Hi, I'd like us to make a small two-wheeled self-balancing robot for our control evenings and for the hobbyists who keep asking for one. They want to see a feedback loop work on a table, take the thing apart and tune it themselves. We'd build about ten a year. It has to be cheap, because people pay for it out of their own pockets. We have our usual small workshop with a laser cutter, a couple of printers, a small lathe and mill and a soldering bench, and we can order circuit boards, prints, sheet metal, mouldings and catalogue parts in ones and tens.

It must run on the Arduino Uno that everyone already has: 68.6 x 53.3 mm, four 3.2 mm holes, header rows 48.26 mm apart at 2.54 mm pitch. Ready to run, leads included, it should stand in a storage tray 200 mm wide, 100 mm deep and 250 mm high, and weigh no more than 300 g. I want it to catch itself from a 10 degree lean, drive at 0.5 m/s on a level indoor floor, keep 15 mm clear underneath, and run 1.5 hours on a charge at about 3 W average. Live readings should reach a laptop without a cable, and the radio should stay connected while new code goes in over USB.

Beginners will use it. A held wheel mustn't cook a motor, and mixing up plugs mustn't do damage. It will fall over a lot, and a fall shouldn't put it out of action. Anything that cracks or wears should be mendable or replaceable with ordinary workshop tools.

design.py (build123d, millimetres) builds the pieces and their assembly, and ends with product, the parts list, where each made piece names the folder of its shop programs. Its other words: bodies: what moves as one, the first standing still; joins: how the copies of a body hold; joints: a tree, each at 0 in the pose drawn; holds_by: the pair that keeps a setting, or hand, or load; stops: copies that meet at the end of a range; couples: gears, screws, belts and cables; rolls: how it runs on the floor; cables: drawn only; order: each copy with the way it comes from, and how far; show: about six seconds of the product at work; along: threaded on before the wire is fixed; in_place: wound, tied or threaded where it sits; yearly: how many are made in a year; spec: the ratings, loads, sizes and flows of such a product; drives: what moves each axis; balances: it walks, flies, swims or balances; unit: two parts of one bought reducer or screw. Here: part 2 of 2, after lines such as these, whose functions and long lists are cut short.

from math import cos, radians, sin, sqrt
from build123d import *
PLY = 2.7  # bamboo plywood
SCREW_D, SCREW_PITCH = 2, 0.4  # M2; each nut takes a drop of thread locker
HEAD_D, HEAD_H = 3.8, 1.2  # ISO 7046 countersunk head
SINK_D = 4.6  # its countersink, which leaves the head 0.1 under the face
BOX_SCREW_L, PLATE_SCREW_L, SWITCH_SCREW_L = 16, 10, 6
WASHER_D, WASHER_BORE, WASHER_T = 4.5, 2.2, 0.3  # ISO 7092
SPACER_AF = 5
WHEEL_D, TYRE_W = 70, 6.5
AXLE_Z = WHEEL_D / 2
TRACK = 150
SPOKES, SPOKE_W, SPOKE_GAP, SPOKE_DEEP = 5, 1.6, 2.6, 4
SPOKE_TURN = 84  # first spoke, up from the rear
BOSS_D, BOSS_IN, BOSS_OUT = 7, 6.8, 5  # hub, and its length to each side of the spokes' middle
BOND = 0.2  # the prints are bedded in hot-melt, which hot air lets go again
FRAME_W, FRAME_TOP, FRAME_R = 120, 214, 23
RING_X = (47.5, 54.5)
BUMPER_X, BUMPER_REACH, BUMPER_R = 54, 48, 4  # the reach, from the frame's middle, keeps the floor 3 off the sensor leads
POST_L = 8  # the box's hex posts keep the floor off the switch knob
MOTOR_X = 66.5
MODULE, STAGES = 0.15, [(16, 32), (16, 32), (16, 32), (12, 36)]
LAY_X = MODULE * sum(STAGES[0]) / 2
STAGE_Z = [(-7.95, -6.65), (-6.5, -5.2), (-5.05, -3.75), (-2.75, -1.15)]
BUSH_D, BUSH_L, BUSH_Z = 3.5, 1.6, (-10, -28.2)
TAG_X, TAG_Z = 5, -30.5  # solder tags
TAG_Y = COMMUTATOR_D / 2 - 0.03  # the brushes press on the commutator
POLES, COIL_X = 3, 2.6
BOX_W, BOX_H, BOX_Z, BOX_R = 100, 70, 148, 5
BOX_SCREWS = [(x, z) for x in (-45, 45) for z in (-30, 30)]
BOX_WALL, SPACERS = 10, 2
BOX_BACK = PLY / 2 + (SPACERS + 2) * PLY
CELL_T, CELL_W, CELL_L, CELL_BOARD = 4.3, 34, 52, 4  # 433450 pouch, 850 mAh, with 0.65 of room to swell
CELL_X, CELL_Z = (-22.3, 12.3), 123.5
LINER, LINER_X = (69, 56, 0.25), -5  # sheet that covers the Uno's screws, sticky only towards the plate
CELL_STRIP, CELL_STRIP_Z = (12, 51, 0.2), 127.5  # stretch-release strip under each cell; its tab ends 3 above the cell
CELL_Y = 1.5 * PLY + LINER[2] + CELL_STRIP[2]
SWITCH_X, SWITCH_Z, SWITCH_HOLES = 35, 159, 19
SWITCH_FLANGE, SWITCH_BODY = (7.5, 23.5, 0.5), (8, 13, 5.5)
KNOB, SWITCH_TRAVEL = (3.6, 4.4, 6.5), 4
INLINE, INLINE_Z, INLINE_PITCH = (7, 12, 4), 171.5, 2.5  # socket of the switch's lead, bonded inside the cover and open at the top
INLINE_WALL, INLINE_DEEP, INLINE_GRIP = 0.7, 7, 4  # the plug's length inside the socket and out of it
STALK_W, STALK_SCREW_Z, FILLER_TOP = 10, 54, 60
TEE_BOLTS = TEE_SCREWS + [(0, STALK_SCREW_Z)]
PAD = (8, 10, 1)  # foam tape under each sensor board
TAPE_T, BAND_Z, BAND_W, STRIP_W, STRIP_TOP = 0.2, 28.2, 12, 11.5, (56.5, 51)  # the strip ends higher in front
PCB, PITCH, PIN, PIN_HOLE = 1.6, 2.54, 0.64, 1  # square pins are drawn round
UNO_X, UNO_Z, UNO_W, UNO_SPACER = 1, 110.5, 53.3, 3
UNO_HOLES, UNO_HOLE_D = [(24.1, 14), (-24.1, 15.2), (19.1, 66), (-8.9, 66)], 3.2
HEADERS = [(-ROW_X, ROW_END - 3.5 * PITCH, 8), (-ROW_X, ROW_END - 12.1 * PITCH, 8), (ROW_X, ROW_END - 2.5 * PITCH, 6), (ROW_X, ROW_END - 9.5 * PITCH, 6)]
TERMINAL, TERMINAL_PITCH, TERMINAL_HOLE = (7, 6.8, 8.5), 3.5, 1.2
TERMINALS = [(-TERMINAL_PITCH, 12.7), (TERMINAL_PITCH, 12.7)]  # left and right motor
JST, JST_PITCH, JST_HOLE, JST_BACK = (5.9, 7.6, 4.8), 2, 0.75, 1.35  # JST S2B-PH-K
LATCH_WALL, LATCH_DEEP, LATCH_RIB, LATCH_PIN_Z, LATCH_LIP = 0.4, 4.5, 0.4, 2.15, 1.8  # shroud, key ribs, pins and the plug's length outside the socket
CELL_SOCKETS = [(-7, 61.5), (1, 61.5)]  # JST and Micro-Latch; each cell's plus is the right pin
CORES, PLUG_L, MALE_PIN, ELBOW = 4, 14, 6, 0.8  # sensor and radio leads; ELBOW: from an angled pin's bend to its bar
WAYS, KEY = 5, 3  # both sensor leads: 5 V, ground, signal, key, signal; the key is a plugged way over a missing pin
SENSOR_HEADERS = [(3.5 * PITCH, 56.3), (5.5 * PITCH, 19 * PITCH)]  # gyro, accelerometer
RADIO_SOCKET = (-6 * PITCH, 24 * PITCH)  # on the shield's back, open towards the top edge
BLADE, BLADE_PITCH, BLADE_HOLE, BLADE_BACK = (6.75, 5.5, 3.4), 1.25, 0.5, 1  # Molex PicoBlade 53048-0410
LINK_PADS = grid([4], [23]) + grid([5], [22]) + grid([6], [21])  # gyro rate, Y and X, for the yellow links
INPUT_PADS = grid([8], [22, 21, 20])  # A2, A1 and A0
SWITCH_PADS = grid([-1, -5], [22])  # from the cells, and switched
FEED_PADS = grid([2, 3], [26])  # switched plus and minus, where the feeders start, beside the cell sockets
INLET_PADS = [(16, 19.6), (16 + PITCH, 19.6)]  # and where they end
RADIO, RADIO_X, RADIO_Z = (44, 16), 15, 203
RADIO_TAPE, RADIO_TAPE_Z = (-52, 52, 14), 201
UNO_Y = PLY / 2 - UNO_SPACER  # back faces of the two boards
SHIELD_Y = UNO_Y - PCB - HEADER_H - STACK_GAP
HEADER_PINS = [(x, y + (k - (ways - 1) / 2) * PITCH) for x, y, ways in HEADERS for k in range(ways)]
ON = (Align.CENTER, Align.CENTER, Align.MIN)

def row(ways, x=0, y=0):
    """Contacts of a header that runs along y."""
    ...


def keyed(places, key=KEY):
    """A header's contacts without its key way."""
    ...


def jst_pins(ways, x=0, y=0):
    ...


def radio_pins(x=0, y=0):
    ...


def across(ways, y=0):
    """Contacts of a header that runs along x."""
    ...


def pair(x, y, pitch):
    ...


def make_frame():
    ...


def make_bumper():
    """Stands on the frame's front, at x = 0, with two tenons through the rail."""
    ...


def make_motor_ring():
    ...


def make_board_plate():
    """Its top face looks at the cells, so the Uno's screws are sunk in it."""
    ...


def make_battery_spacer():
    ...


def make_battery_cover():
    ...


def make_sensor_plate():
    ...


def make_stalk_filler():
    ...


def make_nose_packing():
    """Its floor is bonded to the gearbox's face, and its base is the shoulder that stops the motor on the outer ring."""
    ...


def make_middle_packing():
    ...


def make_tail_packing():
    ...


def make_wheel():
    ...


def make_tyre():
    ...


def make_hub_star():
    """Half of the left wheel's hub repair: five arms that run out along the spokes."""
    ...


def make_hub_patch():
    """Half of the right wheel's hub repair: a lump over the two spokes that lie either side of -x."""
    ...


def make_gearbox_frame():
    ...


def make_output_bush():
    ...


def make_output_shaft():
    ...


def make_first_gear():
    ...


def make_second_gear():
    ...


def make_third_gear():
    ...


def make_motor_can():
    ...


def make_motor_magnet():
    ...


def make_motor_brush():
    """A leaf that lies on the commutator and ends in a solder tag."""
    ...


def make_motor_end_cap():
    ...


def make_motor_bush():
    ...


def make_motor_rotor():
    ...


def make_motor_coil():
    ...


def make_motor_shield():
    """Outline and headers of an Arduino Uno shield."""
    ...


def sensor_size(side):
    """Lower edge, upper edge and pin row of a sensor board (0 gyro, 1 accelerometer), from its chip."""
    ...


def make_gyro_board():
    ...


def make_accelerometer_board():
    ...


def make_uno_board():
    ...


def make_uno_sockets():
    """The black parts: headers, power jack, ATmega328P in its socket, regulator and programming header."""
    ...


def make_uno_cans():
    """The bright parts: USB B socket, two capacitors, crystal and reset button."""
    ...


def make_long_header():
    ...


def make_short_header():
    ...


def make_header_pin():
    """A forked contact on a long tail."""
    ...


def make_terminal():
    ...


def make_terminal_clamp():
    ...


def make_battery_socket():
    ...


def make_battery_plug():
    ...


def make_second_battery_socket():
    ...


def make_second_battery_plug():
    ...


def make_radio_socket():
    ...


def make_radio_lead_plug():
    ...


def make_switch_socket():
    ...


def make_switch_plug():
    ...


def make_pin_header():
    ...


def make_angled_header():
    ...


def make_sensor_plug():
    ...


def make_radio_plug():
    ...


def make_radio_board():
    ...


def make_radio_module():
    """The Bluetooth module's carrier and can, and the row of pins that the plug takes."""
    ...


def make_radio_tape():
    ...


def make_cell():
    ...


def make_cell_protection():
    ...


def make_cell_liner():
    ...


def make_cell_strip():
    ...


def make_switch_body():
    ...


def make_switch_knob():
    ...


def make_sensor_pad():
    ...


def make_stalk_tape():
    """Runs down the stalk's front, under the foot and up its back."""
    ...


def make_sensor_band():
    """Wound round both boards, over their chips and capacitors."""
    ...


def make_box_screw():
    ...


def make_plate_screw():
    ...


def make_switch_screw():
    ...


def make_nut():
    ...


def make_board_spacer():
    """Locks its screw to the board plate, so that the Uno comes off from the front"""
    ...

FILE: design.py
def make_box_post():
    """Serves as the nut of a box screw, and as a bumper behind."""
    with BuildPart() as post:
        with BuildSketch():
            RegularPolygon(SPACER_AF / sqrt(3), 6)
            Circle(SCREW_D / 2, mode=Mode.SUBTRACT)
        extrude(amount=POST_L)
    return post.part


def make_board_washer():
    with BuildPart() as washer:
        Cylinder(WASHER_D / 2, WASHER_T, align=ON)
        Hole(WASHER_BORE / 2)
    return washer.part


# ---------------------------------------------------------------- places

def front(x, y, z):
    """A piece whose top looks forward."""
    return Location(Plane((x, y, z), x_dir=(1, 0, 0), z_dir=(0, -1, 0)))


def rear(x, y, z):
    return Location(Plane((x, y, z), x_dir=(-1, 0, 0), z_dir=(0, 1, 0)))


def upright(x):
    """A sheet that stands on the frame's front, its own x looking forward."""
    return Location(Plane((x + PLY / 2, -PLY / 2, 0), x_dir=(0, -1, 0), z_dir=(-1, 0, 0)))


def axle(side, x, way=1):
    """On the axle, x from the middle on that side (-1 left, 1 right), its top looking outward or, with way -1, inward."""
    return Location(Plane((side * x, 0, AXLE_Z), x_dir=(0, side * way, 0), z_dir=(side * way, 0, 0)))


def spoked(side, x):
    """On the axle, turned with the wheel."""
    return Location(Plane((side * x, 0, AXLE_Z), x_dir=(0, cos(radians(SPOKE_TURN)), sin(radians(SPOKE_TURN))), z_dir=(side, 0, 0)))


def on_shield(x, y, z=0):
    return front(UNO_X + x, SHIELD_Y - PCB - z, UNO_Z + y)


def behind_shield(x, y):
    return rear(UNO_X + x, SHIELD_Y, UNO_Z + y)


def on_sensor(side, y=0, z=0):
    return axle(side, STALK_W / 2 + PAD[2] + PCB) * Location((0, sensor_size(side > 0)[2] + y, z))


SIDES = (-1, 1)
SUNK = (SINK_D - SCREW_D) / 2 - HEAD_H
TEE_FACE = 1.5 * PLY
ON_COVER = front(SWITCH_X, BOX_BACK - PLY, INLINE_Z)
SWITCH_BOLTS = [SWITCH_Z - SWITCH_HOLES / 2, SWITCH_Z + SWITCH_HOLES / 2]

if __name__ == "__main__":
    ring, spacer, tee, wheel, tyre = make_motor_ring(), make_battery_spacer(), make_sensor_plate(), make_wheel(), make_tyre()
    nose, middle, tail, star, patch = make_nose_packing(), make_middle_packing(), make_tail_packing(), make_hub_star(), make_hub_patch()
    gearbox, bush, shaft, can, cap = make_gearbox_frame(), make_output_bush(), make_output_shaft(), make_motor_can(), make_motor_end_cap()
    magnet, brush, motor_bush, rotor, coil = make_motor_magnet(), make_motor_brush(), make_motor_bush(), make_motor_rotor(), make_motor_coil()
    first, second, third = make_first_gear(), make_second_gear(), make_third_gear()
    long_header, short_header, header_pin = make_long_header(), make_short_header(), make_header_pin()
    terminal, clamp = make_terminal(), make_terminal_clamp()
    header, angled, housing, pad = make_pin_header(), make_angled_header(), make_sensor_plug(), make_sensor_pad()
    cell, protection, post, washer = make_cell(), make_cell_protection(), make_board_spacer(), make_board_washer()
    box_screw, plate_screw, switch_screw, nut = make_box_screw(), make_plate_screw(), make_switch_screw(), make_nut()
    bumper, box_post, strip = make_bumper(), make_box_post(), make_cell_strip()
    uno, radio, motors = front(UNO_X, UNO_Y, UNO_Z), rear(RADIO_X, PLY / 2, RADIO_Z), [axle(s, MOTOR_X) for s in SIDES]
    assembly = Compound(children=[
        front(0, PLY / 2, 0) * make_frame(),  # Frame-1
        *[upright(s * BUMPER_X) * bumper for s in SIDES],  # Bumper
        *[axle(s, x - PLY / 2) * ring for s in SIDES for x in RING_X],  # Motor ring
        *[axle(s, RING_X[1] + PLY / 2) * nose for s in SIDES],  # Nose packing
        *[axle(s, RING_X[0] + PLY / 2 + BOND) * middle for s in SIDES],  # Middle packing
        *[axle(s, RING_X[0] - PLY / 2, -1) * tail for s in SIDES],  # Tail packing
        *[place * can for place in motors],  # Motor can
        *[place * Rotation(0, 0, turn) * magnet for place in motors for turn in (0, 180)],  # Motor magnet
        *[place * cap for place in motors],  # Motor end cap
        *[place * Rotation(0, 0, turn) * brush for place in motors for turn in (0, 180)],  # Motor brush
        *[place * Location((0, 0, z)) * motor_bush for place in motors for z in BUSH_Z],  # Motor bush
        *[place * rotor for place in motors],  # Motor rotor
        *[place * Rotation(0, 0, k * 360 / POLES) * coil for place in motors for k in range(POLES)],  # Motor coil
        *[place * gearbox for place in motors],  # Gearbox frame
        *[place * bush for place in motors],  # Output bush
        *[place * Location((LAY_X, 0, 0)) * first for place in motors],  # First gear
        *[place * second for place in motors],  # Second gear
        *[place * Location((LAY_X, 0, 0)) * third for place in motors],  # Third gear
        *[spoked(s, MOTOR_X) * shaft for s in SIDES],  # Output shaft
        *[spoked(s, TRACK / 2) * wheel for s in SIDES],  # Wheel
        *[spoked(s, TRACK / 2) * tyre for s in SIDES],  # Tyre
        *[spoked(-1, TRACK / 2) * Rotation(flip, 0, 0) * star for flip in (0, 180)],  # Hub star
        *[spoked(1, TRACK / 2) * Rotation(0, 0, -360 / SPOKES) * Rotation(flip, 0, 0) * patch for flip in (0, 180)],  # Hub patch
        rear(0, PLY / 2, BOX_Z) * make_board_plate(),  # Board plate-1
        *[rear(0, (k + 1.5) * PLY, BOX_Z) * spacer for k in range(SPACERS)],  # Battery spacer
        rear(0, BOX_BACK - PLY, BOX_Z) * make_battery_cover(),  # Battery cover-1
        rear(LINER_X, 1.5 * PLY, CELL_Z) * make_cell_liner(),  # Cell liner-1
        *[rear(x, 1.5 * PLY + LINER[2], CELL_STRIP_Z) * strip for x in CELL_X],  # Cell strip
        *[rear(x, CELL_Y, CELL_Z) * cell for x in CELL_X],  # Cell
        *[rear(x, CELL_Y, CELL_Z) * protection for x in CELL_X],  # Cell protection
        rear(SWITCH_X, BOX_BACK, SWITCH_Z) * make_switch_body(),  # Power switch-1
        rear(SWITCH_X, BOX_BACK, SWITCH_Z + SWITCH_TRAVEL / 2) * make_switch_knob(),  # Switch knob-1
        ON_COVER * make_switch_socket(),  # Switch socket-1
        ON_COVER * make_switch_plug(),  # Switch plug-1
        *[front(0, y, 0) * tee for y in (-PLY / 2, TEE_FACE)],  # Sensor plate
        front(0, PLY / 2, 0) * make_stalk_filler(),  # Stalk filler-1
        *[axle(s, STALK_W / 2) * Location((0, -1, 0)) * pad for s in SIDES],  # Sensor pad
        axle(-1, STALK_W / 2 + PAD[2]) * make_gyro_board(),  # Gyro board-1
        axle(1, STALK_W / 2 + PAD[2]) * make_accelerometer_board(),  # Accelerometer board-1
        *[on_sensor(s) * angled for s in SIDES],  # Angled header
        *[on_sensor(s, ELBOW + PITCH, PITCH / 2) * Rotation(-90, 0, 0) * housing for s in SIDES],  # Sensor plug
        Location((0, 0, 0)) * make_stalk_tape(),  # Stalk tape-1
        Location((0, 0, BAND_Z)) * make_sensor_band(),  # Sensor band-1
        uno * make_uno_board(),  # Uno board-1
        uno * make_uno_sockets(),  # Uno sockets-1
        uno * make_uno_cans(),  # Uno cans-1
        *[front(UNO_X + x, PLY / 2, UNO_Z + y) * post for x, y in UNO_HOLES],  # Board spacer
        *[front(UNO_X + x, UNO_Y - PCB, UNO_Z + y) * washer for x, y in UNO_HOLES],  # Board washer
        front(UNO_X, SHIELD_Y, UNO_Z) * make_motor_shield(),  # Motor shield-1
        *[on_shield(x, y) * long_header for x, y, _ in HEADERS[:2]],  # Long header
        *[on_shield(x, y) * short_header for x, y, _ in HEADERS[2:]],  # Short header
        *[on_shield(x, y) * header_pin for x, y in HEADER_PINS],  # Header pin
        *[on_shield(x, y) * terminal for x, y in TERMINALS],  # Motor terminal
        *[on_shield(*way) * clamp for x, y in TERMINALS for way in pair(x, y, TERMINAL_PITCH)],  # Terminal clamp
        on_shield(*CELL_SOCKETS[0]) * make_battery_socket(),  # Battery socket-1
        on_shield(*CELL_SOCKETS[0]) * make_battery_plug(),  # Battery plug-1
        on_shield(*CELL_SOCKETS[1]) * make_second_battery_socket(),  # Second battery socket-1
        on_shield(*CELL_SOCKETS[1]) * make_second_battery_plug(),  # Second battery plug-1
        *[on_shield(x, y) * Rotation(0, 0, 90) * header for x, y in SENSOR_HEADERS],  # Pin header
        *[on_shield(x, y, PITCH) * Rotation(0, 0, 90) * housing for x, y in SENSOR_HEADERS],  # Sensor plug
        behind_shield(*RADIO_SOCKET) * make_radio_socket(),  # Radio socket-1
        behind_shield(*RADIO_SOCKET) * make_radio_lead_plug(),  # Radio lead plug-1
        radio * make_radio_board(),  # Radio board-1
        radio * make_radio_module(),  # Radio module-1
        radio * Location((RADIO[0] / 2, 0, PCB + PIN / 2)) * Rotation(0, 90, 0) * Rotation(0, 0, 90) * make_radio_plug(),  # Radio plug-1
        Location((0, PLY / 2, RADIO_TAPE_Z)) * make_radio_tape(),  # Radio tape-1
        *[front(x, SUNK - PLY / 2, BOX_Z + z) * box_screw for x, z in BOX_SCREWS],  # Box screw
        *[front(x, SUNK - TEE_FACE, z) * plate_screw for x, z in TEE_BOLTS],  # Plate screw
        *[rear(UNO_X + x, 1.5 * PLY - SUNK, UNO_Z + y) * plate_screw for x, y in UNO_HOLES],  # Plate screw
        *[rear(SWITCH_X, BOX_BACK + SWITCH_FLANGE[2], z) * switch_screw for z in SWITCH_BOLTS],  # Switch screw
        *[rear(x, BOX_BACK, BOX_Z + z) * box_post for x, z in BOX_SCREWS],  # Box post
        *[rear(x, TEE_FACE, z) * nut for x, z in TEE_BOLTS],  # Nut
        *[front(UNO_X + x, UNO_Y - PCB - WASHER_T, UNO_Z + y) * nut for x, y in UNO_HOLES],  # Nut
        *[front(SWITCH_X, BOX_BACK - PLY, z) * nut for z in SWITCH_BOLTS],  # Nut
    ])


# ---------------------------------------------------------------- product

def copies(name, first, last=None):
    return [f"{name}-{k}" for k in range(first, (last or first) + 1)]


def share(name, count, k):
    """The copies that belong to the kth unit, which has count of them."""
    return copies(name, (k - 1) * count + 1, k * count)


def made(folder, material, finish):
    return {"folder": folder, "material": material, "finish": finish}


def bought(name, material, finish, grams):
    return {"bought": name, "material": material, "finish": finish, "grams": grams}


def screw_m2(length, grams):
    thread = {"male": True, "d": SCREW_D, "pitch": SCREW_PITCH, "from": [0, 0, -HEAD_H], "to": [0, 0, -length]}
    return {**bought(f"ISO7046 M2x{length} countersunk screw, cross recess", "steel", "zinc steel", grams), "threads": [thread]}


BAMBOO = "#e9cf9f"
GEARMOTOR = "gear motor 030 with 24:1 spur gearbox, brushed DC, 6 V, 500 rpm, 0.85 A at stall"
WHEEL = "moulded robot wheel 70 mm with silicone tyre, push fit on a 3 mm D shaft"
UNO = "Arduino Uno R2 controller board, 7 to 12 V, with 5 V regulator"
HEADER_KIT = "stacking header kit for Arduino, 2.54 mm pitch, 3 A"
SCREW_TERMINAL = "screw terminal block, 2 poles, 3.5 mm pitch, 6 A"
CELL = "lithium polymer pouch cell 433450, 3.7 V, 0.85 Ah, with protection board"
SWITCH = "panel slide switch SPDT, 19 mm holes, 3 A"
BLUETOOTH = "Bluetooth serial module BlueSMiRF, 5 V"
GEAR_TRAIN = ["Output shaft", "Third gear", "Second gear", "First gear", "Motor rotor"]
MOTOR_PARTS = {"Motor can": 1, "Motor magnet": 2, "Motor end cap": 1, "Motor brush": 2, "Motor bush": 2, "Motor coil": POLES, "Gearbox frame": 1, "Output bush": 1,
               **dict.fromkeys(GEAR_TRAIN, 1)}
DRIVES = [(1, "left", -1), (2, "right", 1)]
HUB_REPAIR = {1: copies("Hub star", 1, 2), 2: copies("Hub patch", 1, 2)}
PIN_COPIES = copies("Header pin", 1, len(HEADER_PINS))
BATTERY_SOCKETS, BATTERY_PLUGS = ["Battery socket-1", "Second battery socket-1"], ["Battery plug-1", "Second battery plug-1"]
AHEAD, BEHIND, ABOVE, BELOW = [0, -1, 0], [0, 1, 0], [0, 0, 1], [0, 0, -1]


def train_names(side):
    """Joints from the wheel back to the rotor."""
    return [f"{side} {name}" for name in ("wheel", "third gear", "second gear", "first gear", "rotor")]


def put(names, way, travel):
    return {"put": names, "from": way, "travel": travel}


def drive_steps(k, side, s):
    out, inward = [s, 0, 0], [-s, 0, 0]
    steps = [{"put": [copy for name, count in MOTOR_PARTS.items() for copy in share(name, count, k)]}, put(copies("Nose packing", k), out, 30)]
    return [put(copies("Middle packing", k), BELOW, 30), {"group": f"{side} motor", "steps": steps}, put([f"@{side} motor"], out, 45),
            put(copies("Tail packing", k), inward, 20)]


def wheel_steps(k, side, s):
    out, inward = [s, 0, 0], [-s, 0, 0]
    steps = [{"put": [f"Wheel-{k}", f"Tyre-{k}"]}, put(HUB_REPAIR[k][:1], out, 15), put(HUB_REPAIR[k][1:], inward, 15)]
    return [{"group": f"{side} wheel", "steps": steps}, put([f"@{side} wheel"], out, 20)]


# Rails: 7.4 V from two protected cells in series (J1, J2), through a 2 A resettable fuse against shorts and the slide switch, which is the only stop, to the L298P;
#        1.9 A with full cells and both motors stalled. Each cell is ordered with the plug of its own socket, and is charged alone through it.
#        7.1 V through a Schottky diode to the Uno's VIN, 0.15 A: a supply in the Uno's jack or on the bench pads reaches neither cells nor motors.
#        5 V from the Uno's regulator, 0.15 A, to the bridge's logic, the sensors and the radio.
# Left motor: bridge B (PWM D11, direction D13), terminal J3, a red and black pair of 0.2 mm2. Right motor: bridge A (PWM D3, direction D12), terminal J4, a like pair.
#        Each has a resettable fuse that holds 0.3 A and trips at 0.6 A, so a stall (0.85 A) is cut off within seconds.
# Switch: a pair from the shield's pads SW1 to the in-line plug, and a short pair from its socket on the cover to the lugs.
# Gyro: J5, four jumpers; rate by a yellow link to A2, temperature to A3. Accelerometer: J6, four jumpers; X and Y by yellow links to A0 and A1.
#        Both leads are keyed at both ends and have their supply on the same ways, so exchanging them does no harm.
# Radio: J7, four cores with a keyed plug at each end. Its RX takes the telemetry from D1; its TX goes to D2 (a software serial port),
#        which leaves D0 to the USB chip, so programs load with the radio plugged in. There are no brakes, encoders or fans.
# This build has no trimmers or button: the upright offset and the gains are set in the program.
WIRE_D, JUMPER_D, LINK_D, RADIO_WIRE_D = 1.3, 1.2, 1.1, 0.8
RED, BLACK, YELLOW, ORANGE, GREEN, BLUE = "#d2394a plastic", "black plastic", "#f0cc3c plastic", "#f0813c plastic", "#2f8f6f plastic", "#2d5fae plastic"


def wire(colour, points, start, end, d=WIRE_D):
    """A smooth lead on the body that sets out along start and arrives along end."""
    points = [Vector(p) for p in points]
    ways = [Vector(start)] + [(b - a).normalized() + (c - b).normalized() for a, b, c in zip(points, points[1:], points[2:])] + [Vector(end)]
    return {"d": d, "finish": colour, "through": [["body", [round(v, 2) for v in p], [round(v, 3) for v in w.normalized()]] for p, w in zip(points, ways)]}


def ribbon(colours, first, path, last, start=AHEAD, end=BELOW, d=JUMPER_D):
    """Leads side by side, from the ways of one plug to those of another; path: their middle, and the step from one to the next."""
    return [wire(colour, [first[k], *(Vector(p) + Vector(step) * (k - (CORES - 1) / 2) for p, step in path), last[k]], start, end, d) for k, colour in enumerate(colours)]


def at_shield(place, height=0):
    return on_shield(*place, height).position


def shield_plug(k):
    return [at_shield(place, PITCH + PLUG_L - 1) for place in keyed(row(WAYS, *SENSOR_HEADERS[k]))]


def sensor_plug(side):
    return [(on_sensor(side, ELBOW + PITCH + PLUG_L - 0.3, PITCH / 2) * Location(place)).position for place in keyed(across(WAYS))]


def jst_way(place, height):
    return at_shield((place[0], place[1] + JST[1] - JST_BACK + 0.6), height)


def battery_pin(k, pin):
    return jst_way(jst_pins(2, *CELL_SOCKETS[k])[pin], (JST[2] / 2, LATCH_PIN_Z)[k])


def inline_way(side, y):
    return (ON_COVER * Location((side * INLINE_PITCH / 2, y, INLINE[2] / 2))).position


def cell_tab(k, side):
    return CELL_X[k] + side * CELL_W / 5, CELL_Y + CELL_T / 2, CELL_Z + CELL_L


def terminal_way(k, pin):
    x, y = pair(*TERMINALS[k], TERMINAL_PITCH)[pin]
    return at_shield((x, y - 1), 2.7)


def motor_tag(side, way):
    return (axle(side, MOTOR_X) * Location((way * TAG_X, way * (TAG_Y + 0.1), TAG_Z))).position


def link(a, b):
    a, b = at_shield(a), at_shield(b)
    return wire(YELLOW, [a, (a + b) / 2 + Vector(AHEAD) * (b - a).length / 2, b], AHEAD, BEHIND, LINK_D)


LUG_Y, FROM_CELL, INLINE_TOP = BOX_BACK - SWITCH_BODY[2] - 1.1, [0.5, 0, 1], INLINE[1] + INLINE_GRIP - 1
RADIO_ENDS = [(RADIO_X - RADIO[0] / 2 - PLUG_L + 1, PLY / 2 + PCB + PIN / 2, RADIO_Z + y) for _, y in row(CORES)]  # from the key: VCC, GND, TX, RX
CABLES = [
    *ribbon([RED, YELLOW, ORANGE, YELLOW], shield_plug(0), [
        ((10, -36.5, 163.8), (0, -1, 2.4)), ((11, -39.5, 157.5), (0, -1.5, 0.4)), ((15, -39, 151.5), (-0.7, -1, -0.5)), ((22, -37, 146), (-1, -0.4, -1)),
        ((29, -35, 138), (-1.6, 0, -0.7)), ((32, -32, 126), (-1.9, 0, 0)), ((30, -28, 114), (-1.9, 0, 0.5)), ((23, -23, 104), (-0.8, 0, 1.2)),
        ((10, -16, 101), (-0.3, 0, 1.4)), ((-2, -9, 96), (-1, 0, 1)), ((-7, -2, 85), (-1.4, 0, 0)), ((-8, 0, 77), (-1.4, 0, 0)), ((-8.5, 0, 64.5), (-1.25, -0.1, 0))], sensor_plug(-1)),
    *ribbon([RED, ORANGE, YELLOW, GREEN], shield_plug(1), [
        ((17, -35, 158.5), (0, 0, 2.5)), ((22, -36.5, 158.5), (0.3, 0, 1.6)), ((28, -34.5, 154), (1.1, 0, 1)), ((30.5, -31, 145), (1.4, 0, 0.3)),
        ((33, -29, 133), (1.4, 0, 0.3)), ((37, -27, 120), (1.4, 0, 0)), ((36, -24, 106), (1.3, 0, -0.4)), ((28, -20, 93), (0.8, 0, -1.1)), ((17, -14, 88), (0, 0, -1.4)),
        ((5, -7, 89), (0.3, 0, -1.3)), ((-1, -1.5, 84), (1.3, 0, -0.4)), ((-1, 0, 77), (1.4, 0, 0.3)), ((4, 0, 72), (0.9, 0, 1)), ((8.5, 0, 66), (1.25, 0, 0.3))], sensor_plug(1)),
    *[link(a, b) for a, b in zip(LINK_PADS, INPUT_PADS)],
    # cells to their plugs
    wire(RED, [cell_tab(0, -1), (-23, 7.8, 181.5), (-10, 7.2, 183), (8, 7, 182), (22, 7.3, 183), (29, 5.5, 186.5), (28, 1, 190.5), (21, -4, 195), (10, -8.5, 198), (1, -14, 195.5),
               (-4.3, -18.5, 189), battery_pin(0, 1)], FROM_CELL, BELOW),
    wire(BLACK, [cell_tab(0, 1), (-11, 8.5, 180.5), (2, 8.7, 182.5), (14, 8.7, 184), (22, 8, 186), (25.5, 4.5, 188.5), (24, 0, 190.5), (19, -3.3, 193), (9, -7.5, 196), (0, -12, 194),
                 (-6.3, -16.5, 188), battery_pin(0, 0)], FROM_CELL, BELOW),
    wire(RED, [cell_tab(1, -1), (10, 5.4, 180), (16, 5.2, 182), (20.5, 4.5, 185), (20.5, 1.5, 188.5), (17, -3, 190.5), (11.5, -8, 191), (5.5, -14.5, 189.5), battery_pin(1, 1)], FROM_CELL, BELOW),
    wire(BLACK, [cell_tab(1, 1), (23, 5.6, 179.5), (26.3, 5, 183), (26, 2, 186.3), (21, -2, 187.5), (12, -6.5, 188.7), (3.2, -14, 188.3), battery_pin(1, 0)], FROM_CELL, BELOW),
    # switch, from its middle and upper lugs to the in-line socket: it is on with the knob up
    wire(RED, [(SWITCH_X - 1.5, LUG_Y, SWITCH_Z), (32.9, LUG_Y, 163.5), (33.2, 6.6, 168), inline_way(-1, 1)], [-0.3, 0, 1], ABOVE),
    wire(BLACK, [(SWITCH_X + 1.2, LUG_Y, SWITCH_Z + SWITCH_TRAVEL), (36.8, 6.6, 168), inline_way(1, 1)], [0.2, 0, 1], ABOVE),
    # and from the in-line plug to the shield
    wire(RED, [inline_way(-1, INLINE_TOP), (33, 5, 190.5), (30.5, 0, 191.5), (26, -4.5, 192), (18, -10, 192), (10, -18, 188), (5, -24.5, 180), (1, -24.5, 170), at_shield(SWITCH_PADS[0])], ABOVE, BEHIND),
    wire(BLACK, [inline_way(1, INLINE_TOP), (35.8, 4.7, 190.6), (33.5, -0.5, 190.5), (28, -5, 188.5), (19, -9, 187), (9, -14, 186), (0, -22, 185), (-3, -26, 175), (-7, -23.5, 167),
                 at_shield(SWITCH_PADS[1])], ABOVE, BEHIND),
    # feeders behind the shield, from the cells' end to the bridge's inlet
    wire(RED, [at_shield(FEED_PADS[0], -PCB), (10, -12.7, 179), (17, -12.8, 180), (25, -13, 179.5), (29, -13.6, 174), (28.8, -14.5, 146), (28.5, -13, 133), (23, -10.5, 127.5), at_shield(INLET_PADS[0], -PCB)], [0.3, 0.7, 0.6], [-0.6, -0.7, 0.3]),
    wire(BLACK, [at_shield(FEED_PADS[1], -PCB), (12, -11, 177.8), (18, -10, 181.5), (26, -10.5, 179), (28.5, -11, 170), (28.5, -11, 146), (28, -11, 135), (24, -11.5, 131), at_shield(INLET_PADS[1], -PCB)], [0.3, 0.9, 0.1], [-0.7, -0.7, 0]),
    # motors
    wire(BLACK, [terminal_way(0, 0), (-4.8, -18.6, 117), (-7, -19, 107), (-15, -19, 97), (-26, -18, 93), (-37, -15, 95.5), (-41.5, -10, 100.5), (-37, -5, 102), (-30, -2, 97), (-24, -1, 88), (-18.3, -0.3, 76),
                 (-16.5, 0, 62), (-15, 0.6, 51), (-20, 1.5, 41), (-29, 4.5, 37), motor_tag(-1, -1)], BELOW, [-1, 0, 0]),
    wire(RED, [terminal_way(0, 1), (-1.3, -18.5, 117), (-6, -17, 105), (-17, -13, 97), (-27, -8.5, 102), (-33, -3.5, 106), (-36, 1.5, 99), (-30, 2, 89), (-20, 1.3, 80), (-15.5, 0.2, 68),
               (-14, -0.6, 53), (-19, -1.5, 41.5), (-28, -4.5, 36.5), motor_tag(-1, 1)], BELOW, [-1, 0, 0]),
    wire(RED, [terminal_way(1, 0), (3.5, -18.5, 117), (9, -18, 110.5), (18, -16.5, 106), (26, -11, 104), (29, -4, 103), (25, 0, 97), (19, -0.6, 87), (16, -0.6, 76), (15, -0.6, 62), (15.5, -0.6, 51),
               (21, -1.5, 45.5), (28, -3, 45), (32.5, -4, 40), motor_tag(1, -1)], BELOW, [0.6, -0.1, -0.8]),
    wire(BLACK, [terminal_way(1, 1), (7, -18.5, 117), (12, -18, 111), (20, -16.5, 108), (27.5, -11, 107), (30.5, -3.5, 106), (25, 1.5, 99), (16, 1, 87), (14.5, 0.6, 76), (16.5, 0.6, 62), (17, 0.6, 50),
                 (21, 2, 40.5), (29, 4.5, 37), motor_tag(1, 1)], BELOW, [1, 0, 0]),
    # radio: behind the left rail, over the top of the box and down into the socket behind the shield
    *ribbon([RED, BLACK, YELLOW, BLUE], RADIO_ENDS, [
        ((-30, 2.7, 201.5), (-0.3, 0, 1.2)), ((-38, 2.7, 196.3), (-0.5, 0, 0.75)), ((-43.3, 2.9, 192.5), (-0.7, 0, 0.6)),
        ((-45.3, 4.8, 187.3), (-0.5, 0.75, -0.1)), ((-41.5, 6.3, 183.9), (0, 0.9, 0)), ((-33, 5.6, 181), (0, 0.4, 0.8)), ((-24, 5.4, 181.5), (-0.1, 0.4, 0.8)), ((-17, 4.3, 184.4), (-0.6, -0.6, 0.3)),
        ((-13.5, -2, 184.5), (-0.9, 0, 0)), ((-13.8, -9, 183.5), (-1.3, 0, 0))],
        [at_shield((x, y + BLADE[1] - BLADE_BACK + 0.6), -PCB - BLADE[2] / 2) for x, y in radio_pins(*RADIO_SOCKET)[::-1]], [-1, 0, 0], BELOW, RADIO_WIRE_D),
]

product = {
    "name": "Two-wheeled self-balancing robot",
    "yearly": 10,
    "balances": True,
    "pieces": {
        "Frame": made("frame", "plywood", BAMBOO),
        "Bumper": made("bumper", "plywood", BAMBOO),
        "Motor ring": made("motor_ring", "plywood", BAMBOO),
        "Board plate": made("board_plate", "plywood", BAMBOO),
        "Battery spacer": made("battery_spacer", "plywood", BAMBOO),
        "Battery cover": made("battery_cover", "plywood", BAMBOO),
        "Sensor plate": made("sensor_plate", "plywood", BAMBOO),
        "Stalk filler": made("stalk_filler", "plywood", BAMBOO),
        "Nose packing": made("nose_packing", "PA12", "#ecebe6 plastic"),
        "Middle packing": made("middle_packing", "PA12", "#ecebe6 plastic"),
        "Tail packing": made("tail_packing", "PA12", "#ecebe6 plastic"),
        "Hub star": made("hub_star", "PA12", "#dfe1e6 plastic"),
        "Hub patch": made("hub_patch", "PA12", "#dfe1e6 plastic"),
        "Motor shield": made("motor_shield", "FR4", "#d3261c plastic"),
        "Gyro board": made("gyro_board", "FR4", "#d3261c plastic"),
        "Accelerometer board": made("accelerometer_board", "FR4", "#d3261c plastic"),
        "Wheel": bought(WHEEL, "ABS", "black plastic", 5.4),
        "Tyre": bought(WHEEL, "silicone", "black rubber", 6.5),
        "Motor can": bought(GEARMOTOR, "steel", "zinc steel", 3.6),
        "Motor magnet": bought(GEARMOTOR, "ferrite", "dark grey", 1),
        "Motor end cap": bought(GEARMOTOR, "nylon", "black plastic", 0.5),
        "Motor brush": bought(GEARMOTOR, "phosphor bronze", "steel", 0.03),
        "Motor bush": bought(GEARMOTOR, "sintered bronze", "bronze", 0.1),
        "Motor rotor": bought(GEARMOTOR, "steel", "steel", 2.8),
        "Motor coil": bought(GEARMOTOR, "copper", "copper", 0.5),
        "Gearbox frame": bought(GEARMOTOR, "brass", "brass", 3.3),
        "Output bush": bought(GEARMOTOR, "sintered bronze", "bronze", 0.1),
        "First gear": bought(GEARMOTOR, "steel", "steel", 0.2),
        "Second gear": bought(GEARMOTOR, "steel", "steel", 0.2),
        "Third gear": bought(GEARMOTOR, "steel", "steel", 0.2),
        "Output shaft": bought(GEARMOTOR, "steel", "steel", 0.9),
        "Uno board": bought(UNO, "FR4", "#1d5f96 plastic", 12),
        "Uno sockets": bought(UNO, "nylon", "black plastic", 8),
        "Uno cans": bought(UNO, "steel", "steel", 5),
        "Cell": bought(CELL, "cell in aluminium foil", "aluminium", 16),
        "Cell protection": bought(CELL, "polyimide tape over a board", "#d9a520 plastic", 1),
        "Cell liner": bought("insulating sheet 0.25 mm, adhesive on one side", "PET", "white plastic", 1.3),
        "Cell strip": bought("stretch-release battery strip 0.2 mm, with pull tab", "rubber", "white plastic", 0.12),
        "Power switch": bought(SWITCH, "steel", "blackened steel", 1.6),
        "Switch knob": bought(SWITCH, "nylon", "black plastic", 0.2),
        "Radio board": bought(BLUETOOTH, "FR4", "#b3261c plastic", 2.2),
        "Radio module": bought(BLUETOOTH, "steel", "steel", 1.6),
        "Long header": bought(HEADER_KIT, "PBT", "black plastic", 0.5),
        "Short header": bought(HEADER_KIT, "PBT", "black plastic", 0.4),
        "Header pin": bought(HEADER_KIT, "phosphor bronze", "steel", 0.05),
        "Motor terminal": bought(SCREW_TERMINAL, "nylon", "#2f74d8 plastic", 0.4),
        "Terminal clamp": bought(SCREW_TERMINAL, "brass", "steel", 0.3),
        "Battery socket": bought("connector socket JST S2B-PH-K, 2 A", "nylon with brass pins", "white plastic", 0.2),
        "Battery plug": bought("connector plug JST PHR-2, 2 A", "nylon with bronze contacts", "white plastic", 0.1),
        "Second battery socket": bought("connector socket Molex Micro-Latch 53254-0270, 2 A", "nylon with brass pins", "white plastic", 0.2),
        "Second battery plug": bought("connector plug Molex Micro-Latch 51065-0200, 2 A", "nylon with bronze contacts", "white plastic", 0.1),
        "Pin header": bought("five-way pin strip, 0.1 inch, upright, one pin out as a key", "brass pins in PBT", "black plastic", 0.2),
        "Angled header": bought("five-way pin strip, 0.1 inch, low right angle, one pin out as a key", "brass pins in PBT", "black plastic", 0.25),
        "Sensor plug": bought("crimp connector plug 1x5, 2.54 mm pitch, with keying plug", "nylon with bronze contacts", "black plastic", 0.6),
        "Radio plug": bought("crimp connector plug 1x6, 2.54 mm pitch, with keying plug", "nylon with bronze contacts", "black plastic", 0.7),
        "Radio socket": bought("connector socket Molex PicoBlade 53048-0410, 1 A", "nylon with brass pins", "white plastic", 0.15),
        "Radio lead plug": bought("connector plug Molex PicoBlade 51021-0400, 1 A", "nylon with bronze contacts", "white plastic", 0.1),
        "Switch socket": bought("in-line connector socket, 2 poles, 2.5 mm pitch, keyed, 3 A", "nylon with brass pins", "#b3261c plastic", 0.3),
        "Switch plug": bought("in-line connector plug, 2 poles, 2.5 mm pitch, keyed, 3 A", "nylon with bronze contacts", "#b3261c plastic", 0.2),
        "Sensor pad": bought("double-sided foam tape, 1 mm", "foam", "white", 0.02),
        "Stalk tape": bought("insulating tape, white", "PVC", "#f2f2f7 plastic", 0.2),
        "Sensor band": bought("insulating tape 12 mm, white", "PVC", "#f2f2f7 plastic", 0.2),
        "Radio tape": bought("adhesive tape, matt", "acetate", "clear", 0.2),
        "Board spacer": {**bought("hex spacer M2 x 3, tapped through, 5 across flats", "brass", "brass", 0.45),
                         "threads": [{"male": False, "d": SCREW_D, "pitch": SCREW_PITCH, "from": [0, 0, 0], "to": [0, 0, UNO_SPACER]}]},
        "Board washer": bought("small washer M2, 2.2 x 4.5 x 0.3", "nylon", "white plastic", 0.01),
        "Box post": {**bought("nylon hex spacer M2 x 8, tapped through, 5 across flats", "nylon", "white plastic", 0.17),
                     "threads": [{"male": False, "d": SCREW_D, "pitch": SCREW_PITCH, "from": [0, 0, 0], "to": [0, 0, POST_L]}]},
        "Box screw": screw_m2(BOX_SCREW_L, 0.35),
        "Plate screw": screw_m2(PLATE_SCREW_L, 0.25),
        "Switch screw": {"bought": f"ISO7045 M2x{SWITCH_SCREW_L}"},
        "Nut": {"bought": "ISO4032 M2"},
    },
    "bodies": {
        "body": ["Frame-1"],
        **{f"{side} wheel": [f"Wheel-{k}", f"Tyre-{k}", f"Output shaft-{k}", *HUB_REPAIR[k]] for k, side, _ in DRIVES},
        **{name: [f"{piece}-{k}"] for k, side, _ in DRIVES for name, piece in zip(train_names(side)[1:4], GEAR_TRAIN[1:4])},
        **{f"{side} rotor": [f"Motor rotor-{k}", *share("Motor coil", POLES, k)] for k, side, _ in DRIVES},
        "knob": ["Switch knob-1"],
    },
    "joins": [
        *[[ring, "Frame-1", "press"] for ring in copies("Motor ring", 1, 4)],
        *[[bumper, "Frame-1", "glue"] for bumper in copies("Bumper", 1, 2)],
        *[[f"Motor can-{k}", ring, "press"] for k in (1, 2) for ring in share("Motor ring", 2, k)],
        # the bumps set each motor in line; the packing closes the gearbox, and ties motor and rings to the leg
        *[[f"{name}-{k}", other, "glue"] for k in (1, 2) for name in ("Nose packing", "Middle packing", "Tail packing") for other in (f"Motor can-{k}", "Frame-1")],
        *[[f"Nose packing-{k}", f"Motor ring-{2 * k}", "glue"] for k in (1, 2)],
        *[[f"Tail packing-{k}", f"Motor ring-{2 * k - 1}", "glue"] for k in (1, 2)],
        *[[coil, f"Motor rotor-{k}", "glue"] for k in (1, 2) for coil in share("Motor coil", POLES, k)],  # varnish
        *[[f"Wheel-{k}", f"Output shaft-{k}", "press"] for k in (1, 2)],
        *[[f"Wheel-{k}", f"Tyre-{k}", "press"] for k in (1, 2)],  # the tyre is stretched on, with its rib in the groove
        *[[half, f"Wheel-{k}", "glue"] for k in (1, 2) for half in HUB_REPAIR[k]],
        *[["Cell liner-1", other, "glue"] for other in ("Board plate-1", "Cell strip-1", "Cell strip-2")],
        *[[f"Cell strip-{k}", f"Cell-{k}", "glue"] for k in (1, 2)],
        *[[f"Sensor pad-{k}", other, "glue"] for k, board in ((1, "Gyro board-1"), (2, "Accelerometer board-1")) for other in ("Stalk filler-1", board)],
        ["Angled header-1", "Gyro board-1", "solder"], ["Angled header-2", "Accelerometer board-1", "solder"],
        ["Stalk tape-1", "Sensor plate-1", "glue"], ["Sensor band-1", "Gyro board-1", "glue"], ["Sensor band-1", "Accelerometer board-1", "glue"],
        *[[part, "Motor shield-1", "solder"] for part in PIN_COPIES + copies("Terminal clamp", 1, 4) + BATTERY_SOCKETS + copies("Pin header", 1, 2)],
        ["Radio socket-1", "Motor shield-1", "solder"], ["Switch socket-1", "Battery cover-1", "glue"],
        # pins and plugs are held by their spring contacts and pull out by hand
        *[[pin, "Uno sockets-1", "press"] for pin in PIN_COPIES],
        *[[plug, socket, "press"] for plug, socket in zip(BATTERY_PLUGS, BATTERY_SOCKETS)],
        *[[f"Sensor plug-{k}", f"Angled header-{k}", "press"] for k in (1, 2)],
        *[[f"Sensor plug-{k + 2}", f"Pin header-{k}", "press"] for k in (1, 2)],
        ["Radio plug-1", "Radio module-1", "press"], ["Radio lead plug-1", "Radio socket-1", "press"], ["Switch plug-1", "Switch socket-1", "press"],
        ["Uno cans-1", "Uno board-1", "solder"], ["Uno sockets-1", "Uno board-1", "solder"],
        *[[f"Cell protection-{k}", f"Cell-{k}", "glue"] for k in (1, 2)],  # welded to the tabs and taped over
        *[[clamp, f"Motor terminal-{k}", "press"] for k in (1, 2) for clamp in share("Terminal clamp", 2, k)],
        ["Radio tape-1", "Radio module-1", "glue"], ["Radio tape-1", "Frame-1", "glue"],
    ],
    # The body's pitch about the axle and its turning on the spot follow from the two wheels, and have no joint of their own
    "joints": [
        *[{"name": name, "type": "hinge", "on": "body", "moves": name, "at": [s * x, s * y, AXLE_Z], "axis": [1, 0, 0]}
          for _, side, s in DRIVES
          for name, x, y in zip(train_names(side), [MOTOR_X + z for z in (0, STAGE_Z[2][1], STAGE_Z[1][1], STAGE_Z[0][1], BUSH_Z[0])], (0, LAY_X, 0, LAY_X, 0))],
        {"name": "power", "type": "slide", "on": "body", "moves": "knob", "at": [SWITCH_X, BOX_BACK, SWITCH_Z], "axis": ABOVE,
         "range": [-SWITCH_TRAVEL, 0], "holds_by": ["Switch knob-1", "Power switch-1"]},
    ],
    "stops": [{"joint": "power", "at": at, "between": ["Switch knob-1", "Power switch-1"]} for at in (-SWITCH_TRAVEL, 0)],

    "couples": [{"follows": train_names(side)[n + 1], "drive": train_names(side)[n], "ratio": -wheel_teeth / pinion_teeth,
                 "between": [f"{GEAR_TRAIN[n + 1]}-{k}", f"{GEAR_TRAIN[n]}-{k}"], "unit": True}
                for k, side, _ in DRIVES for n, (pinion_teeth, wheel_teeth) in enumerate(STAGES[::-1])],
    # Stall torque and free speed are those at 6 V, which full cells give through the bridge; at 7.4 V they are 15% less
    "drives": [{"joint": f"{side} wheel", "by": [f"Motor can-{k}", f"Motor rotor-{k}"], "rated": 0.012, "peak": 0.043, "speed": 3000, "brake": False} for k, side, _ in DRIVES],
    "rolls": {"along": AHEAD, "wheels": [[f"{side} wheel", f"Tyre-{k}"] for k, side, _ in DRIVES]},
    "cables": CABLES,
    # Motors, cover and shield get their leads on the bench; on the robot these are only laid in, plugged and clamped
    "order": [
        {"put": ["Frame-1"]},
        put(copies("Motor ring", 1, 4), BELOW, 25),
        *[step for k, side, s in DRIVES for step in drive_steps(k, side, s)],
        {"group": "controller", "steps": [
            {"put": ["Board plate-1"]}, put(copies("Plate screw", 6, 9), BEHIND, 15), put(copies("Board spacer", 1, 4), AHEAD, 12),
            put(["Uno board-1", "Uno sockets-1", "Uno cans-1"], AHEAD, 20), put(copies("Board washer", 1, 4), AHEAD, 15), put(copies("Nut", 6, 9), AHEAD, 15)]},
        put(["@controller"], BEHIND, 30),
        put(copies("Box screw", 1, 4), AHEAD, 20),
        put(["Battery spacer-1"], BEHIND, 15), put(["Battery spacer-2"], BEHIND, 15),
        put(["Cell liner-1"], BEHIND, 15), put(copies("Cell strip", 1, 2), BEHIND, 15), put(["Cell-1", "Cell protection-1"], BEHIND, 15), put(["Cell-2", "Cell protection-2"], BEHIND, 15),
        {"group": "cover", "steps": [
            {"put": ["Battery cover-1"]}, put(["Power switch-1", "Switch knob-1"], BEHIND, 15),
            put(copies("Switch screw", 1, 2), BEHIND, 12), put(copies("Nut", 10, 11), AHEAD, 10), put(["Switch socket-1"], AHEAD, 10)]},
        put(["@cover"], BEHIND, 15), put(copies("Box post", 1, 4), BEHIND, 10),
        put(copies("Bumper", 1, 2), AHEAD, 10),
        put(["Sensor plate-1"], AHEAD, 15), put(copies("Plate screw", 1, 5), AHEAD, 15), put(["Stalk filler-1"], BEHIND, 15),
        put(["Sensor plate-2"], BEHIND, 15), put(copies("Nut", 1, 5), BEHIND, 8),
        {"put": ["Stalk tape-1"], "in_place": "wound"},
        put(["Sensor pad-1"], [-1, 0, 0], 10), put(["Sensor pad-2"], [1, 0, 0], 10),
        {"group": "gyro", "steps": [{"put": ["Gyro board-1"]}, put(["Angled header-1"], [-1, 0, 0], 8)]},
        {"put": ["@gyro"], "path": [[-1, 0, 0], [0, -25, 0]]},
        {"group": "accelerometer", "steps": [{"put": ["Accelerometer board-1"]}, put(["Angled header-2"], [1, 0, 0], 8)]},
        {"put": ["@accelerometer"], "path": [[1, 0, 0], [0, -25, 0]]},
        {"put": ["Sensor band-1"], "in_place": "wound"},
        {"put": copies("Sensor plug", 1, 2), "path": [[0, 0, MALE_PIN + 1], [0, -25, 0]]},
        {"group": "shield", "steps": [
            {"put": ["Motor shield-1"]},
            put(copies("Long header", 1, 2) + copies("Short header", 1, 2) + PIN_COPIES, AHEAD, 15),
            *[put([f"Motor terminal-{k}", *share("Terminal clamp", 2, k)], AHEAD, 12) for k in (1, 2)],
            put(BATTERY_SOCKETS, AHEAD, 10), put(copies("Pin header", 1, 2), AHEAD, 10), put(["Radio socket-1"], BEHIND, 10)]},
        put(["@shield"], AHEAD, 15),
        put(copies("Sensor plug", 3, 4), AHEAD, 12), put(["Switch plug-1"], ABOVE, 10),
        *[step for k, side, s in DRIVES for step in wheel_steps(k, side, s)],
        {"group": "radio", "steps": [{"put": ["Radio board-1", "Radio module-1"]}, put(["Radio plug-1"], [-1, 0, 0], 10)]},
        put(["@radio"], BEHIND, 10), put(["Radio tape-1"], BEHIND, 10), put(["Radio lead plug-1"], ABOVE, 10),
        put(BATTERY_PLUGS, ABOVE, 10),
    ],
    "show": [{"move": {"roll": 18}, "light": True, "seconds": 0.4}, {"move": {"roll": -12}, "seconds": 0.5}, {"move": {"roll": 6}, "seconds": 0.4},
             {"move": {"roll": 240}, "seconds": 1.8}, {"move": {"roll": -20}, "seconds": 1.9}, {"move": {"roll": 8}, "seconds": 0.5}, {"move": {"roll": 0}, "seconds": 0.5}],
    # Grams, watts and hours are estimates; the grams count some 8 g of wire
    "spec": {"grams": 254, "size": [TRACK + 2 * BOSS_OUT, WHEEL_D / 2 + BUMPER_REACH, FRAME_TOP], "volts": 7.4, "watts": 3, "run_hours": 1.5},
}
